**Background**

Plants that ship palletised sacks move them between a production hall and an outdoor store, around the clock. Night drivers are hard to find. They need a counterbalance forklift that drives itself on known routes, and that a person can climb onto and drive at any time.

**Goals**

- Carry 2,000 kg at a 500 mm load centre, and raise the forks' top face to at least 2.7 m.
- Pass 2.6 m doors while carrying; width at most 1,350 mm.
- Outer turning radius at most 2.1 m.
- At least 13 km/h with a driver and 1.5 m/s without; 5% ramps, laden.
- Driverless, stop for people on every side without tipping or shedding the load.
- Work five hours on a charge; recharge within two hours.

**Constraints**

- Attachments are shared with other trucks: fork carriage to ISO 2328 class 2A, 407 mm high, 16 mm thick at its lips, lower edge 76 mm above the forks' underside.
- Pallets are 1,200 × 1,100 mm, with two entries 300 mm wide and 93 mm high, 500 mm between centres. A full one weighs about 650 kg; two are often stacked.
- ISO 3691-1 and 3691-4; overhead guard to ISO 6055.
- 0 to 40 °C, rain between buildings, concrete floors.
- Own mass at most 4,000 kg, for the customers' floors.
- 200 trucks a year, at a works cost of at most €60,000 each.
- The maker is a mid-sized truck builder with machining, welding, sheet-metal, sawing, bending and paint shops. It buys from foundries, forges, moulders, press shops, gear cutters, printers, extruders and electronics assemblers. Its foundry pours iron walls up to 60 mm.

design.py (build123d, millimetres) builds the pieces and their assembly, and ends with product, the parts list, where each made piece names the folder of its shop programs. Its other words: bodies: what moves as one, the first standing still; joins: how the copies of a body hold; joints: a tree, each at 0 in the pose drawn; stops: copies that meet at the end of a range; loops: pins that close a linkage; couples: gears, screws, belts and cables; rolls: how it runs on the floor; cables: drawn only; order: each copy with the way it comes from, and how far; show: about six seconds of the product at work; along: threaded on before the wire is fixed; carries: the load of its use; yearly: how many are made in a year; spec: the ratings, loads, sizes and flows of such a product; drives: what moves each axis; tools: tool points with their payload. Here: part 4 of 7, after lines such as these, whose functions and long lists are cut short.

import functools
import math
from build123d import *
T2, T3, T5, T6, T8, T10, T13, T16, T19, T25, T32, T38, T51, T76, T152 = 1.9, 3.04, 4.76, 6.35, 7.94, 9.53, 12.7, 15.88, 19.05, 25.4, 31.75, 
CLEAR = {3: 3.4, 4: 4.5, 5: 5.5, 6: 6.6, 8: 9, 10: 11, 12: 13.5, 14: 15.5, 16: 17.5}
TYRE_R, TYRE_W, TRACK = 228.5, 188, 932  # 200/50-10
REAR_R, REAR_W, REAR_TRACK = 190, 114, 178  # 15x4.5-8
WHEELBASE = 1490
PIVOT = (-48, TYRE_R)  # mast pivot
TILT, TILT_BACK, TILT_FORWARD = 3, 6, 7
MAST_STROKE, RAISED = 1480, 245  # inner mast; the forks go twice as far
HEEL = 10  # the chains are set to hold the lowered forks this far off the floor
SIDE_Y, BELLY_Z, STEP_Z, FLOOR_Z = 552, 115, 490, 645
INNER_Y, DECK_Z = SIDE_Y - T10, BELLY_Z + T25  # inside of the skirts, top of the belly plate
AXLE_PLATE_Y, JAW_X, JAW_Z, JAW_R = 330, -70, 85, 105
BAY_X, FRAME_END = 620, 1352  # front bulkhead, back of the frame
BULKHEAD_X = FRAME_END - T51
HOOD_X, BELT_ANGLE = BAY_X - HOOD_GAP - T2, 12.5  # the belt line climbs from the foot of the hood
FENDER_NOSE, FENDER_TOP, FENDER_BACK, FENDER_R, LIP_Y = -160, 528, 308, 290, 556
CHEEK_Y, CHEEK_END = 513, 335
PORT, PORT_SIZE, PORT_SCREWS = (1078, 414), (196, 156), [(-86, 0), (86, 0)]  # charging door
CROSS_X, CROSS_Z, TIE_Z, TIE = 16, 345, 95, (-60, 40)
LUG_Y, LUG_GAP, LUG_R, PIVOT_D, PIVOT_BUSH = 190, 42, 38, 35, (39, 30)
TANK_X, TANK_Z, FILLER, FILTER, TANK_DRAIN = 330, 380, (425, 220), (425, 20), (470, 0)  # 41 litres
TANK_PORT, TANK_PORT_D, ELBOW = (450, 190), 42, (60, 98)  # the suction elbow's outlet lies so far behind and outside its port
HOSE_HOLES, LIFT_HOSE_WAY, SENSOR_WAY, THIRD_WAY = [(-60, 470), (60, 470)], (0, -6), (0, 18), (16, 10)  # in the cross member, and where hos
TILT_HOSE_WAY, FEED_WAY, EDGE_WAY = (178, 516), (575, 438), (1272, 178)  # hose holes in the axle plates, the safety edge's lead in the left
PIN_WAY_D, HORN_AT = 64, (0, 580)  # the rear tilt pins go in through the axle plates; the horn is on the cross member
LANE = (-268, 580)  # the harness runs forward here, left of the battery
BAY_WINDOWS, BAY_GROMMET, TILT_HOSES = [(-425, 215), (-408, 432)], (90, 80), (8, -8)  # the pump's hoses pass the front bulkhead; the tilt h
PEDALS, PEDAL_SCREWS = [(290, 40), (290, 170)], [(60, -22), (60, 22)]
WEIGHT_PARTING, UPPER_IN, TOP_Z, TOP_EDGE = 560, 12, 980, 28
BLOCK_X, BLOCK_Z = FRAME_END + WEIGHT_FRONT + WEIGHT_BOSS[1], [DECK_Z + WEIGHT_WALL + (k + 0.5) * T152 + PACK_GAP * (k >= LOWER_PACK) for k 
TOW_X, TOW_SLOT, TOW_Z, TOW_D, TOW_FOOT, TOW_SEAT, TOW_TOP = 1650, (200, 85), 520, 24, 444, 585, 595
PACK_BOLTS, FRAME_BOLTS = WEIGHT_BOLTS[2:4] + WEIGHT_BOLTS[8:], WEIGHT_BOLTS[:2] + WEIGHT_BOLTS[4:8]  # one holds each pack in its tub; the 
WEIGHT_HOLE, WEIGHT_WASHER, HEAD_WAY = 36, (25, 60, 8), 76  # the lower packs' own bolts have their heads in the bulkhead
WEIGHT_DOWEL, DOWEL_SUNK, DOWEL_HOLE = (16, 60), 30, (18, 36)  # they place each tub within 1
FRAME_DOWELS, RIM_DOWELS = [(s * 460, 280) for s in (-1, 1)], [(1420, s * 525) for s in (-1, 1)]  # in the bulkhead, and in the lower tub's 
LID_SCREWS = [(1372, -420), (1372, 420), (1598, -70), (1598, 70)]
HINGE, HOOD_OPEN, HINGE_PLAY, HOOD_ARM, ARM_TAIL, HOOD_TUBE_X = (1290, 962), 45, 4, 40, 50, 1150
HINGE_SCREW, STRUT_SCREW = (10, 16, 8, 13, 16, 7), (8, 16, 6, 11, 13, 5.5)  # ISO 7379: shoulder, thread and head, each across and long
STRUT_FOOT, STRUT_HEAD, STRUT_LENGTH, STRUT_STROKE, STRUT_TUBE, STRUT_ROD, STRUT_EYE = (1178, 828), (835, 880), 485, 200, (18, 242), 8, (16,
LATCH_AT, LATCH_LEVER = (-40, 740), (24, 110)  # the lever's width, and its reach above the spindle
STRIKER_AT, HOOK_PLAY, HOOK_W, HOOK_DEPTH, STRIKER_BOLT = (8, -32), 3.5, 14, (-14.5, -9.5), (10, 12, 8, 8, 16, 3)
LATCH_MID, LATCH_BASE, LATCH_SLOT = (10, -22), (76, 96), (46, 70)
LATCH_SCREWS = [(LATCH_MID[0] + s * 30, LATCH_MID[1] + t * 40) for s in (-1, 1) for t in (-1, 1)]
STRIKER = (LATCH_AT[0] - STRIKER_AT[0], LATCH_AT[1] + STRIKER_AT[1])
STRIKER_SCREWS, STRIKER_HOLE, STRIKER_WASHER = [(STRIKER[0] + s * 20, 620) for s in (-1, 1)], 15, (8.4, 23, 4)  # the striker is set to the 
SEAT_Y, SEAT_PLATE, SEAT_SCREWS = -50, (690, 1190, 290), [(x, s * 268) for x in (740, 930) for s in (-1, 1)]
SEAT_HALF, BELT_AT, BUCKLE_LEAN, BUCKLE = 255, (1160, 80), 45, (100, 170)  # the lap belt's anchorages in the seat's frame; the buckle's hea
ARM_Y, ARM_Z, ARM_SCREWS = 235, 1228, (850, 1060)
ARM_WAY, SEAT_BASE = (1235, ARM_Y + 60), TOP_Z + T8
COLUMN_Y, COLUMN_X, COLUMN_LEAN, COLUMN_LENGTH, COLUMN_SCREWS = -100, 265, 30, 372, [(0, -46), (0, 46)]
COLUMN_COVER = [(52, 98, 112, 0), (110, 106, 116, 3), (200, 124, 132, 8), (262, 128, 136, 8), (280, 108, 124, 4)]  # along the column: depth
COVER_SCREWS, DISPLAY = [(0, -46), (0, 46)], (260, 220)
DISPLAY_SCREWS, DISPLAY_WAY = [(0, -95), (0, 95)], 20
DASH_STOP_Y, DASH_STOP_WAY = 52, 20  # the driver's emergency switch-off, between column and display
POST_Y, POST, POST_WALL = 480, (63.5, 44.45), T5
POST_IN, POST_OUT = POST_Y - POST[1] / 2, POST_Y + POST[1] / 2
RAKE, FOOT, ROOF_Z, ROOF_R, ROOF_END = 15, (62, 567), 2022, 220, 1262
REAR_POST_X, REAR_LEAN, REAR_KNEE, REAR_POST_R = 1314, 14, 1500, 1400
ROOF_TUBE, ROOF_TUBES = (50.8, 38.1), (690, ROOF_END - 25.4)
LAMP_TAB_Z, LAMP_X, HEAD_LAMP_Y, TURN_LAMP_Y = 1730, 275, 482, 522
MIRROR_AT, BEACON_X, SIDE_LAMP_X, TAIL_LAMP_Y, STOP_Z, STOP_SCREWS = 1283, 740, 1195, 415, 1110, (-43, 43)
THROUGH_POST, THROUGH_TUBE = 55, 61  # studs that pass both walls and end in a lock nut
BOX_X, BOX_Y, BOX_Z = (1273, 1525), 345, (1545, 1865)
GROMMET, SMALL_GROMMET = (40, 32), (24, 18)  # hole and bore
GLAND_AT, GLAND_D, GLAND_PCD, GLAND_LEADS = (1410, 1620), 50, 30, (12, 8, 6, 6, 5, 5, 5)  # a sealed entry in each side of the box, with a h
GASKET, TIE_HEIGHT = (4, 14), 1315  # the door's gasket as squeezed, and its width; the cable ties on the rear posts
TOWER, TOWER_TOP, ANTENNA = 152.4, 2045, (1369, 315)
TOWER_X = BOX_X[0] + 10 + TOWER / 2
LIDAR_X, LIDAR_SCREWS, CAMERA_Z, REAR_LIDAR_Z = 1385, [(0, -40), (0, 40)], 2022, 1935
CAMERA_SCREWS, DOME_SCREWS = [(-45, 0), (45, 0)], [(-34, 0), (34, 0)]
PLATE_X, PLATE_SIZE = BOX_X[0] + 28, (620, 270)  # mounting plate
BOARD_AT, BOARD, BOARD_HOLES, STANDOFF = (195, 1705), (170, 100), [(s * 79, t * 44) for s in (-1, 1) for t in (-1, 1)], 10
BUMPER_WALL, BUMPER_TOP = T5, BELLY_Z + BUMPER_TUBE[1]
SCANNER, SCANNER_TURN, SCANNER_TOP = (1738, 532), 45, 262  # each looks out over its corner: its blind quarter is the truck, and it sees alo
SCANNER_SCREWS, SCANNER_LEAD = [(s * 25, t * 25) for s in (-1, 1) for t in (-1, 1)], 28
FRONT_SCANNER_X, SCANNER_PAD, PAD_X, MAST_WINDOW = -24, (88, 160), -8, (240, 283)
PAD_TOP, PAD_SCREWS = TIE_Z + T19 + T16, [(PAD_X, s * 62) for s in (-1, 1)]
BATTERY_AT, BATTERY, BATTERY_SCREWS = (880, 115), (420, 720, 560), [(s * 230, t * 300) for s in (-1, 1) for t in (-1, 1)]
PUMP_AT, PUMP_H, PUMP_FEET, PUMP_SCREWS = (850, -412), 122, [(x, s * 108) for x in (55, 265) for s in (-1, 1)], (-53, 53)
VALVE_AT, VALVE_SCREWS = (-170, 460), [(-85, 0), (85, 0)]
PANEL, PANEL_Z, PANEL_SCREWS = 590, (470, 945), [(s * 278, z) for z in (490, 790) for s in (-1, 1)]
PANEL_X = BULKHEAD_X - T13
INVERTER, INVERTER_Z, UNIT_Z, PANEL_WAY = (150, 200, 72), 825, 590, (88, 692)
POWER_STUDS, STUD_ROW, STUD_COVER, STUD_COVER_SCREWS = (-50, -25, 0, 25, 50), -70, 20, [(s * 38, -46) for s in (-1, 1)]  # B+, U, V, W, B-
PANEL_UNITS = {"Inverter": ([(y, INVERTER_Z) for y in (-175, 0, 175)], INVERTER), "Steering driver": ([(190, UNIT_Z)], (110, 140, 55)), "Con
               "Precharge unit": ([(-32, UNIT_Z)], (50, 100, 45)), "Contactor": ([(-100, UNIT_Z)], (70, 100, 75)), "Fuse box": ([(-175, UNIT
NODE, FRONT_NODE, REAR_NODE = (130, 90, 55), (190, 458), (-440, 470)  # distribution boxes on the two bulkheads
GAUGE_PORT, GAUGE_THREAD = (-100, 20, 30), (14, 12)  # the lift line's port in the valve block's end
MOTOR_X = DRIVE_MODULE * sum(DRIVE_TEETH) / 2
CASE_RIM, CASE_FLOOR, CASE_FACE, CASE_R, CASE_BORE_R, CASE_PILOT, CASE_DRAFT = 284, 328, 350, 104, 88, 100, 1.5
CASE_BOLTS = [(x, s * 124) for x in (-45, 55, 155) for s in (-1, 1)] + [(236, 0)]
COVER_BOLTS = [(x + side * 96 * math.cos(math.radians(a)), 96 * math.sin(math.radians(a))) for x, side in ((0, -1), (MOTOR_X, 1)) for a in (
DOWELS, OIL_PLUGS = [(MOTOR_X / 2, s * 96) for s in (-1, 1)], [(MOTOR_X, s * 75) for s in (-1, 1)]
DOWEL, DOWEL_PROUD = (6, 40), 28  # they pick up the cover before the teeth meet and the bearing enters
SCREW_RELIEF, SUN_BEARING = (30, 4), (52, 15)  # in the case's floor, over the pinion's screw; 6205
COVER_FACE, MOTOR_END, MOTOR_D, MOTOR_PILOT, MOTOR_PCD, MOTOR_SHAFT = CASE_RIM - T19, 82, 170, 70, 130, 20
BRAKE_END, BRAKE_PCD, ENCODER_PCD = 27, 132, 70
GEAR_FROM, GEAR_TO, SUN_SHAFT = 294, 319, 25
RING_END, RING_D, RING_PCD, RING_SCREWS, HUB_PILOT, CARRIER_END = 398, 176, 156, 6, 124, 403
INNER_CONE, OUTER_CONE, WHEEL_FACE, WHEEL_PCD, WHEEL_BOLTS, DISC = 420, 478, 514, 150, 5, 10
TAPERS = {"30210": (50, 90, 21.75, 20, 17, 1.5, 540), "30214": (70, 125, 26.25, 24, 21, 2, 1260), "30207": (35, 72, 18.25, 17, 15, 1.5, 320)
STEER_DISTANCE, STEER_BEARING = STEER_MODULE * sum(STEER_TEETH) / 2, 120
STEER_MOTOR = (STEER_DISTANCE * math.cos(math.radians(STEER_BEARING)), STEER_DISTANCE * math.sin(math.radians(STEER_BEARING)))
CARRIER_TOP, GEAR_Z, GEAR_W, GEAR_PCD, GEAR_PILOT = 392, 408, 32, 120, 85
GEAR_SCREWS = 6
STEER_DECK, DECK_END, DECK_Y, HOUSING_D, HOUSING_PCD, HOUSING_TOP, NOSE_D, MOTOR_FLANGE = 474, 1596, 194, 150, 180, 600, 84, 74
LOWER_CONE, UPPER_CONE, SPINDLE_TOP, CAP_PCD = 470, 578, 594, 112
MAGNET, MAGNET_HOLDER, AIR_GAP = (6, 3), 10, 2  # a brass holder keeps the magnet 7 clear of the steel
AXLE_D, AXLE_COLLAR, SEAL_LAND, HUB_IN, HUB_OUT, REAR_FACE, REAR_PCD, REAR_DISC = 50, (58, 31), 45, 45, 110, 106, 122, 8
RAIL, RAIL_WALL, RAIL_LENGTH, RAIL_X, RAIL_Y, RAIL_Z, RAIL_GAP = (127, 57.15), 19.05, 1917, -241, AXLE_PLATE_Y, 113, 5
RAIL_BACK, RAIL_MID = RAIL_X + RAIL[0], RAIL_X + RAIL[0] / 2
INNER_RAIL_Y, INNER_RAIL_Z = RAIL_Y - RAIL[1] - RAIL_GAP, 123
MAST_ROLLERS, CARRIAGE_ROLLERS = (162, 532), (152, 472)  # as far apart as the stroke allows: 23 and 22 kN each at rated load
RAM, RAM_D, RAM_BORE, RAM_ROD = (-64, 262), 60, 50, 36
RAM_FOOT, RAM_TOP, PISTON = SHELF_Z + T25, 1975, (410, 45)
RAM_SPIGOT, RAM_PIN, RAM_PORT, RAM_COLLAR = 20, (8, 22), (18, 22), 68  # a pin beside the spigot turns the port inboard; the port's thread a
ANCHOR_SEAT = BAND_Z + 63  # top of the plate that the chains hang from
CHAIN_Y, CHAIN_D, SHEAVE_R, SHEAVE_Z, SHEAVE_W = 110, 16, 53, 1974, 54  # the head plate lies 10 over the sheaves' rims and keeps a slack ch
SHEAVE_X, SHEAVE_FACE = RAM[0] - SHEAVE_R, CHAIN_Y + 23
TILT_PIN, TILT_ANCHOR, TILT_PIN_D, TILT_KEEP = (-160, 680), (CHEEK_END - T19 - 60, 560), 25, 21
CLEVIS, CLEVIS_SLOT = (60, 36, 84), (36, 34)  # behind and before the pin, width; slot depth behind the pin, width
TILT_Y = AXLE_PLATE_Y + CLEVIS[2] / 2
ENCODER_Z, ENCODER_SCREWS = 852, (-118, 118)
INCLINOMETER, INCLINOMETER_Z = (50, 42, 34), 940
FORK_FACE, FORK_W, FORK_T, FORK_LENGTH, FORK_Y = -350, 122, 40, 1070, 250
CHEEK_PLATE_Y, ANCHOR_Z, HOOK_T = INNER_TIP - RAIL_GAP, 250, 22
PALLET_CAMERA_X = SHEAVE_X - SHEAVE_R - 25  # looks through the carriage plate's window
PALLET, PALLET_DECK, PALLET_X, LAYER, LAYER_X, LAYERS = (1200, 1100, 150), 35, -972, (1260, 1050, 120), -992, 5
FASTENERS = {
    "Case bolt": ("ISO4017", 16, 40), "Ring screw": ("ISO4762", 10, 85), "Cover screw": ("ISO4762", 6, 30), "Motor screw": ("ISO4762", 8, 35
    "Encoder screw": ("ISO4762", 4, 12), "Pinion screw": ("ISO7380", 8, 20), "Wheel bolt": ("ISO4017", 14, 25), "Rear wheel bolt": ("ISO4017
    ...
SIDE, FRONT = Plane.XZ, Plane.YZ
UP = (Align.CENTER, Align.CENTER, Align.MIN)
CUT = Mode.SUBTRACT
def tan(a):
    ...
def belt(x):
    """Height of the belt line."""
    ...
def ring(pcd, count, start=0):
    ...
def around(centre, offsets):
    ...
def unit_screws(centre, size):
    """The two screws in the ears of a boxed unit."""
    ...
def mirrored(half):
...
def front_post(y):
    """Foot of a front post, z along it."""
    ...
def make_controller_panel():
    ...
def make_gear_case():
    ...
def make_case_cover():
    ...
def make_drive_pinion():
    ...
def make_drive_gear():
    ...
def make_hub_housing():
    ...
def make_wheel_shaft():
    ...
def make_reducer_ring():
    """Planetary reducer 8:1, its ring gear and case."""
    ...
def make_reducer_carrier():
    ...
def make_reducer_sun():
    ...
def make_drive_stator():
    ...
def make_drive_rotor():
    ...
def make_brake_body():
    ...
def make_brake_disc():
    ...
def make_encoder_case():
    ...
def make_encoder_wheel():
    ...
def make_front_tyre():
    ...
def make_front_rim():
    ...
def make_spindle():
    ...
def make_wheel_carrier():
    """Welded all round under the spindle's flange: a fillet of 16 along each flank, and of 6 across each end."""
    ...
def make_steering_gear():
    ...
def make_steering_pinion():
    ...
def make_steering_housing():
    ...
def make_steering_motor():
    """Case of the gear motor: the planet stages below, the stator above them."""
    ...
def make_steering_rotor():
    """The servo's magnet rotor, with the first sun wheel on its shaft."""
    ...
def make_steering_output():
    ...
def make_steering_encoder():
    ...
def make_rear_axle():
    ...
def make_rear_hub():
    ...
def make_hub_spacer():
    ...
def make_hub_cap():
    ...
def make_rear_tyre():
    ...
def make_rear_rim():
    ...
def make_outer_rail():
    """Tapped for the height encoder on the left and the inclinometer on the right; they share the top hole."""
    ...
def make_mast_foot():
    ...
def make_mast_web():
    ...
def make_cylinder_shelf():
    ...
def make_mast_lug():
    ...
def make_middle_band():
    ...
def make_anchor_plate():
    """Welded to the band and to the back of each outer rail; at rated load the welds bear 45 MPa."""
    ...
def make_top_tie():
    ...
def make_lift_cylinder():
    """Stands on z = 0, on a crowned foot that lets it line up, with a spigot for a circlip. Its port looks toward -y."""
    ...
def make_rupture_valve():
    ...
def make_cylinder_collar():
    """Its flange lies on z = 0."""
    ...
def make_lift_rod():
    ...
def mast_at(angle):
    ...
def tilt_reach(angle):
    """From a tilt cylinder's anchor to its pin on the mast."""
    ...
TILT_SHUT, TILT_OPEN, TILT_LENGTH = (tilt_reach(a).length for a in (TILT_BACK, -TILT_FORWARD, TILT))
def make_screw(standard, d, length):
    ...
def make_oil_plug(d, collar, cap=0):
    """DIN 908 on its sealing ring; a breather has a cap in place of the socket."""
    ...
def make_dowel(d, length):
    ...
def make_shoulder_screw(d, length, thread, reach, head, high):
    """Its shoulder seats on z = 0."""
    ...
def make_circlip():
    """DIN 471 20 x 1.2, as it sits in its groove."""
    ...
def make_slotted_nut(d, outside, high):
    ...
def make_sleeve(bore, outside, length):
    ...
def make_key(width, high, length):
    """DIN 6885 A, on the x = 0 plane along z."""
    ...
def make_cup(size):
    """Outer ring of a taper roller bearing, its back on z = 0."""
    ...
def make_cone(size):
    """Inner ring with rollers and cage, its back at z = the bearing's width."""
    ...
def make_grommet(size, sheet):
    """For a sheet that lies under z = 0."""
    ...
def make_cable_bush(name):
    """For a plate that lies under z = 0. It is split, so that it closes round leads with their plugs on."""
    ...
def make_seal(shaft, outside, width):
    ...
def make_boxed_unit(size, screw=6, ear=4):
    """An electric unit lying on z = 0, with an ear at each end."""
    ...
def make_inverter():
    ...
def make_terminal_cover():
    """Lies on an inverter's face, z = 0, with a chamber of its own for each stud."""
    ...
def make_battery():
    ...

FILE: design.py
def make_pump_motor():
    """Shaft along z, the pump's face on z = 0, feet toward -y."""
    with BuildPart() as motor:
        turn([(41.3, 0), (105, 0, 3), (105, 30), (92, 30), (92, 290), (105, 290), (105, 320, 8), (40, 320), (40, 345, 3), (0, 345), (0, 12), (41.3, 12)])
        block((-121, 121), (-PUMP_H, 12 - PUMP_H), (32, 298))
        block((-60, 60), (-PUMP_H, -70), (40, 280))
        block((-45, 45), (80, 135), (170, 270), 5)
        for x in PUMP_SCREWS:
            drum(10, (0, 22), (x, 0), CUT)
        with BuildSketch(SIDE.offset(PUMP_H)), Locations(*[(y, x) for x, y in PUMP_FEET]):
            Circle(CLEAR[12] / 2)
        extrude(amount=-12, mode=CUT)
    return motor.part


def make_pump():
    """SAE A flange on z = 0."""
    with BuildPart() as pump:
        with BuildSketch():
            SlotOverall(130, 92)
            pierce(CLEAR[10], [(x, 0) for x in PUMP_SCREWS])
        extrude(amount=-13)
        drum(82.5, (0, 6))
        block((-40, 40), (-58, 48), (-125, -10), 12)
    return pump.part


def make_valve_block():
    with BuildPart() as valve:
        block((-100, 100), (-45, 45), (0, 80), 2)
        for x in (-66, -22, 22, 66):
            add(Solid.make_cylinder(19, 62, Plane((x, 44, 42), z_dir=(0, 1, 0))))  # coils: lift, lower, tilt forward, tilt back
        for at in VALVE_SCREWS:
            drum(CLEAR[10], (0, 80), at, CUT)
        with Locations(facing(GAUGE_PORT, (-1, 0, 0))):
            Hole(GAUGE_THREAD[0] / 2, GAUGE_THREAD[1] + 3)
    return valve.part


def make_pressure_sensor():
    with BuildPart() as sensor:
        add(make_round_unit([(9.5, 0), (9.5, 48), (6, 48), (6, 60), (0, 60)], *GAUGE_THREAD))
        with BuildSketch():
            RegularPolygon(11, 6, major_radius=False)
        extrude(amount=10)
    return sensor.part


def make_oil_filler():
    with BuildPart() as filler:
        turn([(0, -60), (16, -60), (16, -14), (20, -10), (20, 0), (30, 0), (30, 70, 6), (0, 70)])
    return filler.part


def make_return_head():
    """Takes the return hose at its side, and lets the oil out under the tank's level."""
    with BuildPart() as head:
        turn([(14, -170), (31, -170), (31, -14), (35, -10), (35, 0), (50, 0), (50, 50, 2), (30, 50), (30, 32), (28, 32), (28, -166), (14, -166)])
    return head.part


def make_return_filter():
    with BuildPart() as element:
        turn([(0, -166), (24, -166, 2), (24, 34), (30, 34, 1), (30, 50), (42, 50), (42, 56, 2), (0, 56)])
        with BuildSketch(Plane.XY.offset(56)):
            RegularPolygon(12, 6, major_radius=False)
        extrude(amount=10)
    return element.part


def make_tank_boss():
    with BuildPart() as boss:
        turn([(0, -20), (TANK_PORT_D / 2 - 0.5, -20, 1), (TANK_PORT_D / 2 - 0.5, 0), (28, 0), (28, 14, 1), (20, 14), (20, 19, 1), (0, 19)])
        with BuildSketch(Plane.XY.offset(19)):
            RegularPolygon(8.5, 6, major_radius=False)
        extrude(amount=-11, mode=CUT)
    return boss.part


def make_suction_elbow():
    with BuildPart() as elbow:
        with BuildSketch():
            Circle(17)
            Circle(14, mode=CUT)
        sweep(path=SIDE * path([(0, 0), (0, ELBOW[1], 45), ELBOW]))
        turn([(14, -20), (TANK_PORT_D / 2 - 0.5, -20, 1), (TANK_PORT_D / 2 - 0.5, 0), (28, 0), (28, 10, 1), (14, 10)])
    return elbow.part


def make_charge_door():
    with BuildPart() as door:
        w, h = PORT_SIZE[0] / 2, PORT_SIZE[1] / 2
        with BuildSketch():
            RectangleRounded(*PORT_SIZE, 8)
            pierce(CLEAR[6], PORT_SCREWS)
        extrude(amount=3)
        for y in ((-h + 10, -18), (18, h - 10)):
            block((-w + 22, w - 22), y, (0.5, 7), 2)
        for x in ((-w + 22, -4), (4, w - 22)):
            block(x, (-12, 12), (0.5, 7), 2)
        block((-w + 30, w - 30), (-h + 26, h - 26), (-50, 2), 12)  # socket
    return door.part


STRUT_REACH = Vector(STRUT_HEAD[0] - STRUT_FOOT[0], 0, STRUT_HEAD[1] - STRUT_FOOT[1])


def strut_eye():
    """On the y axis, its neck along +z."""
    across, thick, long = STRUT_EYE
    extrude(SIDE * outline(mirrored([(across / 2, -across / 2, across / 2 - 0.5), (across / 2, across / 2), (0.4 * across, long)])), thick / 2, both=True)
    add(Solid.make_cylinder(STRUT_SCREW[0] / 2 + 0.05, 2 * thick, SIDE.offset(-thick)), mode=CUT)


def make_strut_tube():
    (d, length), start = STRUT_TUBE, STRUT_EYE[2]
    with BuildPart() as body:
        strut_eye()
        turn([(0, start), (d / 2, start, 0.5), (d / 2, start + length, 1.5), (STRUT_ROD / 2 + 0.05, start + length), (STRUT_ROD / 2 + 0.05, start + 6), (0, start + 6)])
    return body.part


def make_strut_rod():
    with BuildPart() as rod:
        strut_eye()
        drum(STRUT_ROD, (STRUT_EYE[2], STRUT_LENGTH - STRUT_STROKE - STRUT_EYE[2] - 8))
    return rod.part

def make_hood_latch():
    """Lies on the hood's front, z = 0."""
    with BuildPart() as latch:
        with BuildSketch(), Locations(LATCH_MID):
            RectangleRounded(*LATCH_BASE, 8)
        extrude(amount=10)
        drum(12.1, (0, 10), mode=CUT)
        for at in LATCH_SCREWS:
            drum(5, (0, 8), at, CUT)
    return latch.part


def make_latch_handle():
    (wide, reach), (u, v), room = LATCH_LEVER, STRIKER_AT, STRIKER_BOLT[0] / 2 + HOOK_PLAY
    throat, finger = u + room, v - room
    with BuildPart() as handle:
        with BuildSketch(Plane.XY.offset(HOOK_DEPTH[0])):
            add(outline([(-10, 10, 8), (12, 10, 8), (throat + HOOK_W, -12, 8), (throat + HOOK_W, finger - HOOK_W, 12), (u - HOOK_W, finger - HOOK_W, 4), (u - HOOK_W, finger, 6),
                         (throat, finger, 4), (throat, v + room + 2, 4), (-10, -10, 8)]))
        extrude(amount=HOOK_DEPTH[1] - HOOK_DEPTH[0])
        turn([(0, HOOK_DEPTH[1]), (9, HOOK_DEPTH[1]), (9, -0.1), (6, -0.1), (6, 10.1), (14, 10.1), (14, 14), (10, 18), (10, 36), (0, 36)])
        block((-wide / 2, wide / 2), (-16, reach), (32, 46), 4)
        block((-1, 1), (-5, 5), (40, 46), mode=CUT)  # key way
    return handle.part


def make_seat():
    """x as on the truck; its rails lie on z = 0."""
    with BuildPart() as back:
        block((-45, 50), (-225, 225), (0, 370), 40)
        for s in (-1, 1):
            block((-95, 35), (s * 195 - 42, s * 195 + 42), (60, 290), 38)
    with BuildPart() as seat:
        block((700, 1180), (-235, 235), (0, 30), 6)
        block((720, 950), (-282, 282), (0, 4))
        block((625, 1110), (-245, 245), (10, 78), 30)
        for s in (-1, 1):
            block((650, 1100), (s * 205 - 44, s * 205 + 44), (36, 104), 30)  # bolsters
        block((1075, 1215), (-SEAT_HALF, SEAT_HALF), (20, 150), 25)
        add(Pos(1125, 0, 60) * Rot(0, 7, 0) * back.part)
        block((1165, 1215), (-292, -236), (130, 490), 16)  # left armrest, folded up
        for x, y in SEAT_SCREWS:
            drum(CLEAR[8], (0, 4), (x, y), CUT)
        with Locations(*both_faces(BELT_AT, 2 * SEAT_HALF)):
            Hole(5, 20)
    return seat.part


def make_belt_retractor():
    """Its foot lies on z = 0; the lap belt is wound in, up to its tongue."""
    with BuildPart() as retractor:
        block((-60, 18), (-18, 18), (0, 3))
        block((-95, -18), (-40, 40), (0, 48), 8)
        block((-80, -32), (36, 62), (18, 30), 3)
        block((-68, -44), (60, 92), (22.5, 25.5))
        block((-62, -50), (72, 84), (22, 26), mode=CUT)
        drum(CLEAR[10], (0, 3), mode=CUT)
    return retractor.part


def make_belt_buckle():
    """Its stalk lies on z = 0, along -x."""
    near, far = BUCKLE
    with BuildPart() as buckle:
        block((-near - 10, 16), (-14, 14), (0, 3))
        block((-far, -near), (-22, 22), (0, 24), 5)
        block((-far, 30 - far), (-13, 13), (6, 10), mode=CUT)
        drum(CLEAR[10], (0, 3), mode=CUT)
    return buckle.part


def make_armrest():
    with BuildPart() as armrest:
        block((560, 1160), (-55, 55), (0, 58), 14)
        block((770, 1180), (-50, 50), (40, 104), 22)
        for y in (-32, 0, 32):
            block((665, 681), (y - 9, y + 9), (50, 96), 5)  # fingertip levers
        for x in ARM_SCREWS:
            drum(8, (0, 18), (x, 0), CUT)
    return armrest.part


def make_steering_column():
    """Steer-by-wire column with its sensor and friction brake; its foot lies on z = 0."""
    lean = Rot(0, COLUMN_LEAN - DASH_SLOPE, 0)
    top = COLUMN_COVER[-1][0] - 2.4
    with BuildPart() as column:
        block((-30, 30), (-58, 58), (0, 6))
        add(lean * Solid.revolve(SIDE * outline([(0, 0), (25, 0), (25, 190), (42, 190), (42, top - 10), (20, top - 10), (20, 325), (10.05, 325), (10.05, 230), (0, 230)]), 360, Axis.Z))
        add(lean * Solid.make_box(24, 104, 10, Plane((-12, -52, top - 10))))
        add(lean * Solid.make_cylinder(10.05, 40, Plane.XY.offset(top - 20)), mode=CUT)
        for at in COVER_SCREWS:
            add(lean * Solid.make_cylinder(2.5, 10, Plane((*at, top - 10))), mode=CUT)
        block((-50, 50), (-70, 70), (-20, 0), mode=CUT)
        for at in COLUMN_SCREWS:
            drum(CLEAR[8], (0, 6), at, CUT)
    return column.part


def make_column_shaft():
    with BuildPart() as shaft:
        turn([(0, 231), (10, 231), (10, 326), (14, 326), (14, 330), (9, 330), (9, 356, 1), (0, 356)])
    return shaft.part


def make_hand_wheel():
    with BuildPart() as wheel:
        with Locations((0, 0, COLUMN_LENGTH + 8)):
            Torus(128, 13)
        turn([(9, 330), (30, 330, 3), (44, COLUMN_LENGTH, 6), (0, COLUMN_LENGTH), (0, 358), (9, 358)])
        for a in (0, 115, 245):
            add(Rot(0, 0, a) * Solid.extrude(SIDE.offset(-9) * outline([(25, 348), (128, COLUMN_LENGTH + 1), (128, COLUMN_LENGTH + 13), (25, 364)]), (0, -18, 0)))
        add(Rot(0, 0, -40) * Pos(120, 0, COLUMN_LENGTH + 12) * Solid.revolve(SIDE * outline([(0, 0), (7, 0), (7, 22), (21, 32, 8), (21, 54, 12), (0, 54)]), 360, Axis.Z))  # knob
    return wheel.part


def make_pedal():
    with BuildPart() as pedal:
        block((-40, 75), (-36, 36), (0, 4))
        extrude(SIDE * outline([(45, 4), (45, 26, 5), (-88, 150, 4), (-98, 140, 4), (-25, 62), (-35, 4)]), 32, both=True)
        for at in PEDAL_SCREWS:
            drum(CLEAR[6], (0, 4), at, CUT)
    return pedal.part


def make_display():
    with BuildPart() as display:
        extrude(SIDE * outline([(-45, 0), (55, 0), (58, 18, 5), (-35, 72, 8), (-48, 60, 5)]), 85, both=True)
        block((-15, 15), (DISPLAY_SCREWS[0][1] - 8, DISPLAY_SCREWS[1][1] + 8), (0, 3))
        for at in DISPLAY_SCREWS:
            drum(CLEAR[5], (0, 3), at, CUT)
    return display.part


def make_stud_unit(x, y, z, edge, stud=8, reach=9):
    """A lamp's housing above z = 0, on its own threaded stud."""
    with BuildPart() as unit:
        block(x, y, z, edge)
        drum(stud + 10, (0, z[0] + 2))
        drum(stud, (-reach, 0))
    return unit.part


def make_round_unit(profile, stud=8, reach=9):
    with BuildPart() as unit:
        revolve(SIDE * outline([(0, 0), *profile]), Axis.Z)
        drum(stud, (-reach, 0))
    return unit.part


def sunk_holes(d, points, top):
    """Holes for screws that sit 4 above a housing's base."""
    with Locations(*[(*p, top) for p in points]):
        CounterBoreHole(CLEAR[d] / 2, d, top - 4)


def make_camera(x, y, high, screw):
    with BuildPart() as camera:
        block(x, y, (0, high), 5)
        sunk_holes(screw, CAMERA_SCREWS, high)
    return camera.part


def make_dome_lidar():
    with BuildPart() as lidar:
        revolve(SIDE * outline([(0, 0), (41, 0), (41, 36), (28, 38), (26, 70, 22), (0, 70)]), Axis.Z)
        sunk_holes(5, DOME_SCREWS, 38)
    return lidar.part


def make_lens(x, y, z, edge):
    with BuildPart() as lens:
        with BuildSketch(FRONT.offset(x[0])), Locations((0, sum(z) / 2)):
            RectangleRounded(y[1] - y[0], z[1] - z[0], edge)
        extrude(amount=x[1] - x[0])
    return lens.part


def make_mirror():
    with BuildPart() as glass:
        drum(8, (-THROUGH_POST, 0))
        drum(14, (0, 50))
        block((-12, 12), (-14, 122), (40, 250), 10)
    return glass.part


def make_stop_station():
    with BuildPart() as station:
        block((-20, 20), (-51, 51), (0, 3))
        block((-31, 31), (-34, 34), (0, 50), 5)
        for y in STOP_SCREWS:
            drum(CLEAR[5], (0, 3), (0, y), CUT)
    return station.part


def make_stop_button():
    with BuildPart() as button:
        revolve(SIDE * outline([(0, 50), (13, 50), (13, 62), (20, 62), (20, 74, 6), (0, 77)]), Axis.Z)
    return button.part


def make_lidar():
    with BuildPart() as lidar:
        block((-33, 33), (-48, 48), (0, 4))
        block((-32.5, 32.5), (-32.5, 32.5), (0, 52), 3)
        revolve(SIDE * outline([(0, 50), (26, 50), (24, 92, 22), (0, 92)]), Axis.Z)
        for at in LIDAR_SCREWS:
            drum(CLEAR[5], (0, 4), at, CUT)
    return lidar.part


def make_scanner():
    """Hangs under z = 0."""
    with BuildPart() as scanner:
        block((-40, 40), (-40, 40), (-46, 0), 3)
        revolve(SIDE * outline([(0, -44), (34, -44), (28, -84, 4), (0, -84)]), Axis.Z)
        for at in SCANNER_SCREWS:
            drum(5, (-10, 0), at, CUT)
    return scanner.part


def make_height_encoder():
    """Draw-wire encoder, its back on z = 0."""
    with BuildPart() as encoder:
        block((-25, 25), (-130, 130), (0, 4))
        block((-22, 88), (-108, 108), (0, 52), 3)
        block((15, 92), (100, 132), (0, 56), 3)
        for y in ENCODER_SCREWS:
            drum(CLEAR[6], (0, 4), (0, y), CUT)
    return encoder.part


def make_dome(r, z):
    with BuildPart() as dome:
        revolve(SIDE * outline([(0, z[0]), (r, z[0]), (r - 2, z[1], r - 8), (0, z[1])]), Axis.Z)
    return dome.part


def make_magnet():
    with BuildPart() as magnet:
        Cylinder(MAGNET[0] / 2, MAGNET[1], align=UP)
    return magnet.part


def make_magnet_holder():
    with BuildPart() as holder:
        with BuildSketch():
            RegularPolygon(6.5, 6, major_radius=False)
        extrude(amount=MAGNET_HOLDER)
        drum(8, (-9, 0))
        drum(MAGNET[0] + 0.06, (MAGNET_HOLDER - MAGNET[1], MAGNET_HOLDER), mode=CUT)
    return holder.part


def make_standoff():
    with BuildPart() as standoff:
        with BuildSketch():
            RegularPolygon(2.75, 6, major_radius=False)
        extrude(amount=STANDOFF)
        drum(3, (-6, 0))
        drum(3, (STANDOFF - 6, STANDOFF), mode=CUT)
    return standoff.part


# ---- the load, and the bags behind the seat

def make_pallet():
    """Its top deck lies on z = 0."""
    x, y, z = PALLET
    with BuildPart() as pallet:
        with BuildSketch(Plane.XY.offset(PALLET_DECK)):
            RectangleRounded(x, y, 25)
        extrude(amount=-z)
        low = PALLET_DECK - z + 22
        for s in (-1, 1):
            block((-x, x), (s * FORK_Y - 150, s * FORK_Y + 150), (low, 0), mode=CUT)
            block((s * 300 - 135, s * 300 + 135), (-y, y), (low, 0), mode=CUT)
    return pallet.part


def make_sack_layer():
    """Five 25 kg sacks: three with their ends toward -y, two along the other side."""
    x, y, z = LAYER
    with BuildPart() as layer:
        for k in range(3):
            block((-x / 2 + k * x / 3 - 6, -x / 2 + (k + 1) * x / 3 + 6), (-y / 2, -y / 2 + x / 2 + 6), (0, z), 52)
        for k in range(2):
            block((-x / 2 + k * x / 2 - 4, k * x / 2 + 4), (-y / 2 + x / 2 - 10, y / 2), (0, z), 56)
    return layer.part


def make_bag(rows):
    """A soft bag through rows of (height, centre x, length, width)."""
    with BuildPart() as bag:
        for z, x, length, width in rows:
            with BuildSketch(Plane.XY.offset(z)), Locations((x, 0)):
                RectangleRounded(length, width, 0.4 * min(length, width))
        loft()
    return bag.part


BAGS = {"Kit bag": (-235, [(0, 1465, 190, 300), (40, 1475, 270, 370), (120, 1478, 305, 400), (220, 1450, 280, 370), (300, 1410, 200, 280), (345, 1385, 80, 130)]),
        "Tool bag": (160, [(0, 1460, 170, 270), (35, 1462, 230, 330), (100, 1455, 240, 340), (180, 1425, 190, 300), (245, 1390, 70, 170)])}


# ---- places. Of a pair, copy 1 is on the truck's left (-y), copy 2 on its right

SIDES = (-1, 1)
FLIP, HALF_TURN = Rot(180, 0, 0), Rot(0, 0, 180)


def pair(y, x=0, z=0):
    return [Pos(x, s * y, z) for s in SIDES]


def outward(x, y, z):
    """A pair of places whose z points away from the truck's middle."""
    return [Pos(x, s * y, z) * Rot(-90 * s, 0, 0) for s in SIDES]


def turned_pair(y, x=0, z=0, left=HALF_TURN):
    return [Pos(x, -y, z) * left, Pos(x, y, z)]


def level(points, z, turned=Location()):
    return [Pos(x, y, z) * turned for x, y in points]


def within(frames, places):
    return [frame * place for frame in frames for place in places]


def aimed(way):
    """Turns z about y until it points that way."""
    return Rot(0, math.degrees(math.atan2(way.X, way.Z)), 0)


def looking_in(at, y):
    """A pair of places at (x, z) whose z points toward the truck's middle."""
    return within(outward(at[0], y, at[1]), [FLIP])


FENDER_Y = (AXLE_PLATE_Y + LIP_Y - T6) / 2
DRIVES, REARS, STEERING = outward(0, 0, TYRE_R), outward(WHEELBASE, 0, REAR_R), Pos(WHEELBASE, 0, 0)
MOTORS = within(DRIVES, [Pos(MOTOR_X, 0)])
STEER_DRIVE = STEERING * Pos(*STEER_MOTOR)
STEER_OUTPUT = STEER_DRIVE * Rot(0, 0, STEER_BEARING)
CONE_BACK = {size: Pos(0, 0, row[2]) * FLIP for size, row in TAPERS.items()}  # a bearing seen from its cone's back
WHEEL_BEARINGS = within([*within(DRIVES, [Pos(0, 0, INNER_CONE)]), STEERING * Pos(0, 0, UPPER_CONE) * FLIP], [CONE_BACK["30210"]])
OUTER_BEARINGS = within(DRIVES, [Pos(0, 0, OUTER_CONE) * FLIP * CONE_BACK["32011X"]])
HUB_BEARINGS = within(within(REARS, [Pos(0, 0, HUB_IN), Pos(0, 0, HUB_OUT) * FLIP]), [CONE_BACK["30207"]])
SPINDLE_BEARING = STEERING * Pos(0, 0, LOWER_CONE) * CONE_BACK["30214"]
MAST = mast_at(TILT)
INNER, CARRIAGE = MAST * Pos(0, 0, RAISED), MAST * Pos(0, 0, HEEL + 2 * RAISED)
ROLLER_PLACES = [frame * place for frame, y, heights in ((INNER, INNER_RAIL_Y, MAST_ROLLERS), (CARRIAGE, CHEEK_PLATE_Y, CARRIAGE_ROLLERS)) for z in heights for place in outward(RAIL_MID, y, z)]
RAMS = within([MAST], turned_pair(RAM[1], RAM[0], RAM_FOOT))
RAM_PORTS = within(RAMS, [facing((0, 3 - RAM_D / 2, RAM_PORT[1]), (0, -1, 0))])
SHEAVE_PLACES = within([INNER], outward(SHEAVE_X, -SHEAVE_FACE, SHEAVE_Z))
ANCHOR_SEATS = [*within([MAST], pair(CHAIN_Y, RAM[0], ANCHOR_SEAT)), *within([CARRIAGE], pair(CHAIN_Y, SHEAVE_X - SHEAVE_R, ANCHOR_Z + T25))]
CLEVISES = [MAST * Pos(TILT_PIN[0], -TILT_Y, TILT_PIN[1]), MAST * Pos(TILT_PIN[0], TILT_Y, TILT_PIN[1]) * FLIP,
            Pos(TILT_ANCHOR[0], -TILT_Y, TILT_ANCHOR[1]) * HALF_TURN, Pos(TILT_ANCHOR[0], TILT_Y, TILT_ANCHOR[1]) * Rot(0, 180, 0)]
TILT_PINS = within(CLEVISES, [Plane((0, -CLEVIS[2] / 2, 0), x_dir=(0, 0, 1), z_dir=(0, -1, 0)).location])
PIVOT_PINS = [Plane((PIVOT[0], s * (LUG_Y - LUG_GAP / 2 - T19), PIVOT[1]), x_dir=(0, 0, -1), z_dir=(0, -s, 0)).location for s in SIDES]
TILT_WAY = tilt_reach(TILT).normalized()
TILT_BARRELS = [place * aimed(TILT_WAY) * turned for place, turned in zip(pair(TILT_Y, *TILT_ANCHOR), (HALF_TURN, Location()))]
TILT_RODS = within(TILT_BARRELS, [Pos(0, 0, TILT_LENGTH) * FLIP])
FEET = [front_post(-POST_Y) * HALF_TURN, front_post(POST_Y), *turned_pair(POST_Y, REAR_POST_X, REAR_FOOT_Z)]
ROOF_PLATE_Z = ROOF_Z + 20
ROOF_BEND = Pos(FRONT_POST_LINE[1][0] + ROOF_R * tan((90 - RAKE) / 2), 0, ROOF_Z - ROOF_R)
COLUMN_FOOT = dash_top(COLUMN_X, COLUMN_Y)
COLUMN = COLUMN_FOOT * Rot(0, COLUMN_LEAN - DASH_SLOPE, 0)
SEAT = Pos(0, SEAT_Y, SEAT_BASE)
HINGES, LATCH = looking_in(HINGE, HINGE_FACE), forward(HOOD_X, [LATCH_AT])[0]
BELT_ANCHORS = within([SEAT], outward(BELT_AT[0], SEAT_HALF, BELT_AT[1]))
BUCKLE_PLACE = BELT_ANCHORS[1] * Rot(0, 0, BUCKLE_LEAN)
STRUT_RODS = within(pair(ARM_FACE - 0.5 - STRUT_EYE[1] / 2, *STRUT_FOOT), [aimed(STRUT_REACH)])
STRUT_TUBES = within(STRUT_RODS, [Pos(0, 0, STRUT_REACH.length) * FLIP])
GLANDS, DASH_STOP = outward(GLAND_AT[0], BOX_Y, GLAND_AT[1]), dash_top(COLUMN_X, DASH_STOP_Y)
PUMP = rearward(PUMP_AT[0], [(PUMP_AT[1], DECK_Z + PUMP_H)])[0]
VALVE, INVERTER_FACES = forward(BAY_X, [VALVE_AT])[0], forward(PANEL_X - INVERTER[2], PANEL_UNITS["Inverter"][0])
GAUGE = VALVE * facing(GAUGE_PORT, (-1, 0, 0))
UNIT_SCREWS = [*forward(PANEL_X - 4, [p for centres, size in PANEL_UNITS.values() for centre in centres for p in unit_screws(centre, size)]),
               *forward(BAY_X - 4, unit_screws(FRONT_NODE, NODE)), *forward(BULKHEAD_X - 4, unit_screws(REAR_NODE, NODE))]
DOOR_X = BOX_X[1] + GASKET[0] + T3
BOARD_PLACE = rearward(PLATE_X + STANDOFF, [BOARD_AT])[0]
HEAD_LAMPS = pair(HEAD_LAMP_Y, LAMP_X, LAMP_TAB_Z + T10 / 2)
TURN_LAMPS = within(pair(TURN_LAMP_Y, LAMP_X - 5, LAMP_TAB_Z - T10 / 2), [FLIP])
STOPS, BEACONS = outward(REAR_POST_X, POST_OUT, STOP_Z), outward(BEACON_X, POST_OUT, ROOF_Z)
TAIL_LAMPS = rearward(ROOF_END, [(s * TAIL_LAMP_Y, ROOF_PLATE_Z - ROOF_TUBE[1] / 2) for s in SIDES])
MIRROR = front_post(-POST_Y) * Plane((0, POST[1] / 2, MIRROR_AT), x_dir=(-1, 0, 0), z_dir=(0, 1, 0)).location
REAR_CAMERA, REAR_LIDAR = rearward(TOWER_X + TOWER / 2, [(0, CAMERA_Z), (0, REAR_LIDAR_Z)])
PALLET_CAMERA = CARRIAGE * Pos(PALLET_CAMERA_X, 0, ANCHOR_Z + T25) * Rot(0, 0, 90)
HEIGHT_ENCODER, TILT_SENSOR = MAST * outward(RAIL_MID, RAIL_Y, ENCODER_Z)[0], MAST * outward(RAIL_MID, RAIL_Y, INCLINOMETER_Z)[1]
TANK_PORTS = outward(TANK_PORT[0], AXLE_PLATE_Y, TANK_PORT[1])
SCANNER_HOODS = [*[Pos(SCANNER[0], s * SCANNER[1]) * Rot(0, 0, s * SCANNER_TURN) for s in SIDES], Pos(FRONT_SCANNER_X, 0, PAD_TOP - BUMPER_TOP - T5) * HALF_TURN]
SCANNERS = within(SCANNER_HOODS, [Pos(0, 0, SCANNER_TOP)])
STACK = PALLET[2] + LAYERS * LAYER[2]
SACKS = [CARRIAGE * Pos(LAYER_X, 0, FORK_T + PALLET_DECK + k // LAYERS * STACK + k % LAYERS * LAYER[2]) * Rot(0, 0, 180 * (1 - k % 2)) for k in range(2 * LAYERS)]


def screws(name, places):
    return [place * make_screw(*FASTENERS[name]) for place in places]


def copies(piece, places):
    return [place * piece for place in places]


if __name__ == "__main__":
    assembly = Compound(children=[
        Location() * make_belly_plate(),  # Belly plate-1
        *copies(make_axle_plate(), pair(AXLE_PLATE_Y - T25 / 2)),  # Axle plate
        Location() * make_front_bulkhead(),  # Front bulkhead-1
        Location() * make_rear_bulkhead(),  # Rear bulkhead-1
        Location() * make_cross_member(),  # Cross member-1
        Location() * make_tie_bar(),  # Tie bar-1
        *copies(make_pivot_lug(), pair(LUG_Y - (LUG_GAP + T19) / 2) + pair(LUG_Y + (LUG_GAP + T19) / 2)),  # Pivot lug
        STEERING * make_steering_deck(),  # Steering deck-1
        *copies(make_deck_gusset(), pair(DECK_Y + T16 / 2)),  # Deck gusset
        Location() * make_tank_wall(),  # Tank wall-1
        Pos(0, T10 / 2 - SIDE_Y, 0) * make_left_skirt(),  # Left skirt-1
        Pos(0, SIDE_Y - T10 / 2, 0) * make_right_skirt(),  # Right skirt-1
        Pos(0, -FENDER_Y, 0) * make_fender(),  # Fender-1
        Pos(0, FENDER_Y, 0) * make_right_fender(),  # Right fender-1
        *copies(make_fender_lip(), pair(LIP_Y - T6 / 2)),  # Fender lip
        *copies(make_step_riser(), pair(INNER_Y - T6 / 2)),  # Step riser
        *copies(make_step_plate(), pair((AXLE_PLATE_Y + INNER_Y - T6) / 2)),  # Step plate
        *copies(make_step_wall(), pair((AXLE_PLATE_Y + CHEEK_Y) / 2)),  # Step wall
        *copies(make_cheek(), pair(CHEEK_Y + T6 / 2)),  # Cheek
        *copies(make_post_outrigger(), within([front_post(0)], turned_pair(POST_Y, 0, -T13 - T25 / 2, FLIP))),  # Post outrigger
        *copies(make_post_pad(), within(FEET[2:], [Pos(0, 0, -T13 - T19)])),  # Post pad
        *copies(make_clevis(), CLEVISES),  # Clevis
        Pos(*FILLER, TANK_Z) * make_oil_filler(),  # Oil filler-1
        Pos(*FILTER, TANK_Z) * make_return_head(),  # Return head-1
        Pos(*FILTER, TANK_Z) * make_return_filter(),  # Return filter-1
        TANK_PORTS[0] * make_suction_elbow(),  # Suction elbow-1
        TANK_PORTS[1] * make_tank_boss(),  # Tank boss-1
        Pos(*TANK_DRAIN, BELLY_Z) * FLIP * make_oil_plug(16, 21),  # Tank plug-1
        outward(EDGE_WAY[0], SIDE_Y, EDGE_WAY[1])[0] * make_grommet(SMALL_GROMMET, T10),  # Skirt grommet-1
        *copies(make_grommet(BAY_GROMMET, T13), rearward(BAY_X + T13, BAY_WINDOWS)),  # Bay grommet
        rearward(BAY_X + T13, [LANE])[0] * make_cable_bush("Lane bush"),  # Lane bush-1
        *copies(make_cable_bush("Mast lead bush"), rearward(CROSS_X + T19, HOSE_HOLES)),  # Mast lead bush
        *copies(make_cable_bush("Tilt hose bush"), looking_in(TILT_HOSE_WAY, AXLE_PLATE_Y - T25)),  # Tilt hose bush
        outward(FEED_WAY[0], AXLE_PLATE_Y, FEED_WAY[1])[0] * make_cable_bush("Feed hose bush"),  # Feed hose bush-1
        Location() * make_striker_plate(),  # Striker plate-1
        forward(BAY_X + T13, [STRIKER])[0] * make_shoulder_screw(*STRIKER_BOLT),  # Striker bolt-1
        *copies(make_sleeve(*STRIKER_WASHER), forward(BAY_X, STRIKER_SCREWS)),  # Striker washer
        *screws("Striker screw", forward(BAY_X - STRIKER_WASHER[2], STRIKER_SCREWS)),  # Striker screw
        outward(PORT[0], SIDE_Y, PORT[1])[1] * make_charge_door(),  # Charge door-1
        *screws("Port screw", within(outward(PORT[0], SIDE_Y, PORT[1])[1:], level(PORT_SCREWS, 3))),  # Port screw

        *copies(make_gear_case(), DRIVES),  # Gear case
        *copies(make_case_cover(), DRIVES),  # Case cover
        *copies(make_dowel(*DOWEL), within(DRIVES, level(DOWELS, CASE_RIM - DOWEL_PROUD))),  # Cover dowel
        *copies(make_oil_plug(12, 17), [drive * Pos(*at, CASE_FACE) for drive, at in zip(DRIVES, OIL_PLUGS)]),  # Drain plug
        *copies(make_oil_plug(12, 17, 10), [drive * Pos(*at, CASE_FACE) for drive, at in zip(DRIVES, OIL_PLUGS[::-1])]),  # Breather plug
        *copies(make_hub_housing(), DRIVES),  # Hub housing
        *copies(make_wheel_shaft(), DRIVES),  # Wheel shaft
        *copies(make_cup("30210"), WHEEL_BEARINGS),  # Wheel bearing cup
        *copies(make_cone("30210"), WHEEL_BEARINGS),  # Wheel bearing cone
        *copies(make_cup("32011X"), OUTER_BEARINGS),  # Outer bearing cup
        *copies(make_cone("32011X"), OUTER_BEARINGS),  # Outer bearing cone
        *copies(make_seal(65, 90, 10), within(DRIVES, [Pos(0, 0, OUTER_CONE + 13) * FLIP])),  # Wheel seal
        *copies(make_slotted_nut(45, 65, 10), [*within(DRIVES, [Pos(0, 0, INNER_CONE - 10)]), STEERING * Pos(0, 0, UPPER_CONE + 10) * FLIP]),  # Slotted nut
        *copies(make_reducer_ring(), DRIVES),  # Reducer ring
        *copies(make_reducer_carrier(), DRIVES),  # Reducer carrier
        *copies(make_reducer_sun(), DRIVES),  # Reducer sun
        *copies(make_drive_gear(), DRIVES),  # Drive gear
        *copies(make_sleeve(SUN_SHAFT, 33.6, SUN_BEARING[1]), within(DRIVES, [Pos(0, 0, CASE_RIM - SUN_BEARING[1])])),  # Sun bearing inner
        *copies(make_sleeve(33.7, *SUN_BEARING), within(DRIVES, [Pos(0, 0, CASE_RIM - SUN_BEARING[1])])),  # Sun bearing outer
        *copies(make_drive_stator(), MOTORS),  # Drive stator
        *copies(make_drive_rotor(), MOTORS),  # Drive rotor
        *copies(make_drive_pinion(), MOTORS),  # Drive pinion
        *copies(make_key(6, 6, 20), within(MOTORS, [Pos(MOTOR_SHAFT / 2 - 3.5, 0, GEAR_FROM + 1)])),  # Pinion key
        *copies(make_sleeve(8.4, 36, 5), [*within(MOTORS, [Pos(0, 0, GEAR_TO - 1)]), STEER_DRIVE * Pos(0, 0, GEAR_Z - 1) * FLIP]),  # Pinion washer
        *screws("Pinion screw", [*within(MOTORS, [Pos(0, 0, GEAR_TO + 4)]), STEER_DRIVE * Pos(0, 0, GEAR_Z - 6) * FLIP]),  # Pinion screw
        *copies(make_brake_body(), MOTORS),  # Brake body
        *copies(make_brake_disc(), MOTORS),  # Brake disc
        *copies(make_encoder_case(), MOTORS),  # Encoder case
        *copies(make_encoder_wheel(), MOTORS),  # Encoder wheel
        *screws("Brake screw", within(MOTORS, level(ring(BRAKE_PCD, 3), BRAKE_END, FLIP))),  # Brake screw
        *screws("Encoder screw", within(MOTORS, level(ring(ENCODER_PCD, 2, 90), BRAKE_END - 3, FLIP))),  # Encoder screw
        *screws("Motor screw", within(MOTORS, level(ring(MOTOR_PCD, 4, 45), CASE_RIM))),  # Motor screw
        *screws("Cover screw", within(DRIVES, level(COVER_BOLTS, COVER_FACE, FLIP))),  # Cover screw

        *screws("Ring screw", within(DRIVES, level(ring(RING_PCD, RING_SCREWS), AXLE_PLATE_Y, FLIP))),  # Ring screw
        *screws("Case bolt", within(DRIVES, level(CASE_BOLTS, CASE_FACE))),  # Case bolt
        *copies(make_front_rim(), DRIVES),  # Front rim
        *copies(make_front_tyre(), DRIVES),  # Front tyre
        *screws("Wheel bolt", within(DRIVES, level(ring(WHEEL_PCD, WHEEL_BOLTS, 180), WHEEL_FACE + DISC))),  # Wheel bolt

        STEERING * make_spindle(),  # Spindle-1
        STEERING * make_wheel_carrier(),  # Wheel carrier-1
        STEERING * make_steering_gear(),  # Steering gear-1
        *screws("Gear screw", within([STEERING], level(ring(GEAR_PCD, GEAR_SCREWS), GEAR_Z + GEAR_W))),  # Gear screw
        STEERING * make_steering_housing(),  # Steering housing-1
        SPINDLE_BEARING * make_cup("30214"),  # Spindle bearing cup-1
        SPINDLE_BEARING * make_cone("30214"),  # Spindle bearing cone-1
        STEERING * Pos(0, 0, LOWER_CONE - 12) * make_seal(80, 125, 10),  # Spindle seal-1
        *screws("Housing screw", within([STEERING], level(ring(HOUSING_PCD, 6, 30), STEER_DECK + T32))),  # Housing screw
        STEERING * Pos(0, 0, SPINDLE_TOP) * make_magnet_holder(),  # Magnet holder-1
        STEERING * Pos(0, 0, SPINDLE_TOP + MAGNET_HOLDER - MAGNET[1]) * make_magnet(),  # Encoder magnet-1
        STEERING * make_steering_encoder(),  # Steering encoder-1
        *screws("Cap screw", within([STEERING], level(ring(CAP_PCD, 3), HOUSING_TOP + 5))),  # Cap screw
        STEER_DRIVE * make_steering_motor(),  # Steering motor-1
        STEER_DRIVE * make_steering_rotor(),  # Steering rotor-1
        STEER_OUTPUT * make_steering_output(),  # Steering output-1
        STEER_OUTPUT * make_steering_pinion(),  # Steering pinion-1
        *screws("Steering motor screw", within([STEER_DRIVE], level(ring(MOTOR_FLANGE * math.sqrt(2), 4, 45), STEER_DECK + T32 + 10))),  # Steering motor screw
        REARS[1] * make_rear_axle(),  # Rear axle-1
        *copies(make_rear_hub(), REARS),  # Rear hub
        *copies(make_cup("30207"), HUB_BEARINGS),  # Hub bearing cup
        *copies(make_cone("30207"), HUB_BEARINGS),  # Hub bearing cone
        *copies(make_hub_spacer(), REARS),  # Hub spacer
        *copies(make_seal(SEAL_LAND, 72, 7), within(REARS, [Pos(0, 0, HUB_IN - 12)])),  # Hub seal
        *copies(make_slotted_nut(30, 45, 7), within(REARS, [Pos(0, 0, HUB_OUT + 7) * FLIP])),  # Axle nut
        *copies(make_hub_cap(), REARS),  # Hub cap
        *copies(make_rear_rim(), REARS),  # Rear rim
        *copies(make_rear_tyre(), REARS),  # Rear tyre
        *screws("Rear wheel bolt", within(REARS, level(ring(REAR_PCD, WHEEL_BOLTS), REAR_FACE + REAR_DISC))),  # Rear wheel bolt

        Location() * make_lower_weight(),  # Lower counterweight-1
        Location() * make_upper_weight(),  # Upper counterweight-1
        *copies(make_foot_block(), turned_pair(0, 0, BLOCK_Z[0], FLIP)),  # Foot block
        *copies(make_weight_block(), [place for z in BLOCK_Z[1:] for place in turned_pair(0, 0, z, FLIP)]),  # Weight block
        Pos(TOW_X, 0, 0) * make_tow_pin(),  # Tow pin-1
        Pos(TOW_X, 0, 0) * make_tow_handle(),  # Tow handle-1
        *copies(make_sleeve(*WEIGHT_WASHER), forward(BULKHEAD_X, FRAME_BOLTS) + forward(FRAME_END, PACK_BOLTS)),  # Weight washer
        *screws("Weight bolt", forward(BULKHEAD_X - WEIGHT_WASHER[2], FRAME_BOLTS)),  # Weight bolt
        *screws("Block bolt", forward(FRAME_END - WEIGHT_WASHER[2], PACK_BOLTS)),  # Block bolt
        *copies(make_dowel(*WEIGHT_DOWEL), rearward(FRAME_END - DOWEL_SUNK, FRAME_DOWELS) + [Pos(x, y, belt(x) - DOWEL_SUNK) for x, y in RIM_DOWELS]),  # Weight dowel
        Location() * make_weight_lid(),  # Rear lid-1
        *screws("Lid screw", level(LID_SCREWS, TOP_Z + T3)),  # Lid screw

        Pos(*BATTERY_AT, DECK_Z) * make_battery(),  # Battery-1
        *screws("Battery bolt", level(around(BATTERY_AT, BATTERY_SCREWS), DECK_Z + 8)),  # Battery bolt
        PUMP * make_pump_motor(),  # Pump motor-1
        PUMP * make_pump(),  # Pump-1
        *screws("Pump screw", within([PUMP], level([(x, 0) for x in PUMP_SCREWS], -13, FLIP))),  # Pump screw
        *screws("Pump motor bolt", level(around(PUMP_AT, PUMP_FEET), DECK_Z + 12)),  # Pump motor bolt
        VALVE * make_valve_block(),  # Valve block-1
        GAUGE * make_pressure_sensor(),  # Pressure sensor-1
        *screws("Valve screw", forward(BAY_X - 80, around(VALVE_AT, VALVE_SCREWS))),  # Valve screw
        Location() * make_controller_panel(),  # Controller panel-1
        *screws("Panel screw", forward(PANEL_X, PANEL_SCREWS)),  # Panel screw
        *copies(make_inverter(), forward(PANEL_X, PANEL_UNITS["Inverter"][0])),  # Inverter
        *copies(make_terminal_cover(), INVERTER_FACES),  # Terminal cover
        *screws("Terminal cover screw", within(INVERTER_FACES, level(STUD_COVER_SCREWS, STUD_COVER))),  # Terminal cover screw
        forward(PANEL_X, [PANEL_WAY])[0] * HALF_TURN * make_cable_bush("Panel bush"),  # Panel bush-1
        *copies(make_boxed_unit(PANEL_UNITS["Steering driver"][1]), forward(PANEL_X, PANEL_UNITS["Steering driver"][0])),  # Steering driver
        *copies(make_boxed_unit(PANEL_UNITS["Converter"][1]), forward(PANEL_X, PANEL_UNITS["Converter"][0])),  # Converter
        *copies(make_boxed_unit(PANEL_UNITS["Contactor"][1]), forward(PANEL_X, PANEL_UNITS["Contactor"][0])),  # Contactor
        *copies(make_boxed_unit(PANEL_UNITS["Main fuse"][1]), forward(PANEL_X, PANEL_UNITS["Main fuse"][0])),  # Main fuse
        *copies(make_boxed_unit(PANEL_UNITS["Fuse box"][1]), forward(PANEL_X, PANEL_UNITS["Fuse box"][0])),  # Fuse box
        *copies(make_boxed_unit(PANEL_UNITS["Precharge unit"][1]), forward(PANEL_X, PANEL_UNITS["Precharge unit"][0])),  # Precharge unit
        forward(CROSS_X, [HORN_AT])[0] * make_round_unit([(12, 0), (12, 8), (45, 12), (45, 30, 4), (0, 34)]),  # Horn-1
        *copies(make_boxed_unit(NODE), forward(BAY_X, [FRONT_NODE]) + forward(BULKHEAD_X, [REAR_NODE])),  # Distribution box
        *screws("Unit screw", UNIT_SCREWS),  # Unit screw

        *copies(make_outer_rail(), [MAST * place * HALF_TURN for place in turned_pair(RAIL_Y, RAIL_MID, RAIL_Z)]),  # Outer rail
        MAST * make_mast_foot(),  # Mast foot-1
        MAST * make_mast_web(),  # Mast web-1
        MAST * make_cylinder_shelf(),  # Cylinder shelf-1
        *copies(make_mast_lug(), within([MAST], pair(LUG_Y))),  # Mast lug
        *copies(make_sleeve(PIVOT_D + 0.05, PIVOT_BUSH[0] + 0.06, PIVOT_BUSH[1]), within([MAST], outward(PIVOT[0], LUG_Y - PIVOT_BUSH[1] / 2, PIVOT[1]))),  # Pivot bush
        MAST * make_middle_band(),  # Middle band-1
        MAST * make_anchor_plate(),  # Anchor plate-1
        MAST * make_top_tie(),  # Top tie-1
        *copies(make_lift_cylinder(), RAMS),  # Lift cylinder
        *copies(make_circlip(), within(RAMS, [Pos(0, 0, -T25 - 1.55)])),  # Cylinder circlip
        *copies(make_cylinder_collar(), within(RAMS, [Pos(0, 0, ANCHOR_SEAT - RAM_FOOT)])),  # Cylinder collar
        *copies(make_rupture_valve(), RAM_PORTS),  # Rupture valve
        *copies(make_lift_rod(), within([INNER], pair(RAM[1], RAM[0]))),  # Lift rod
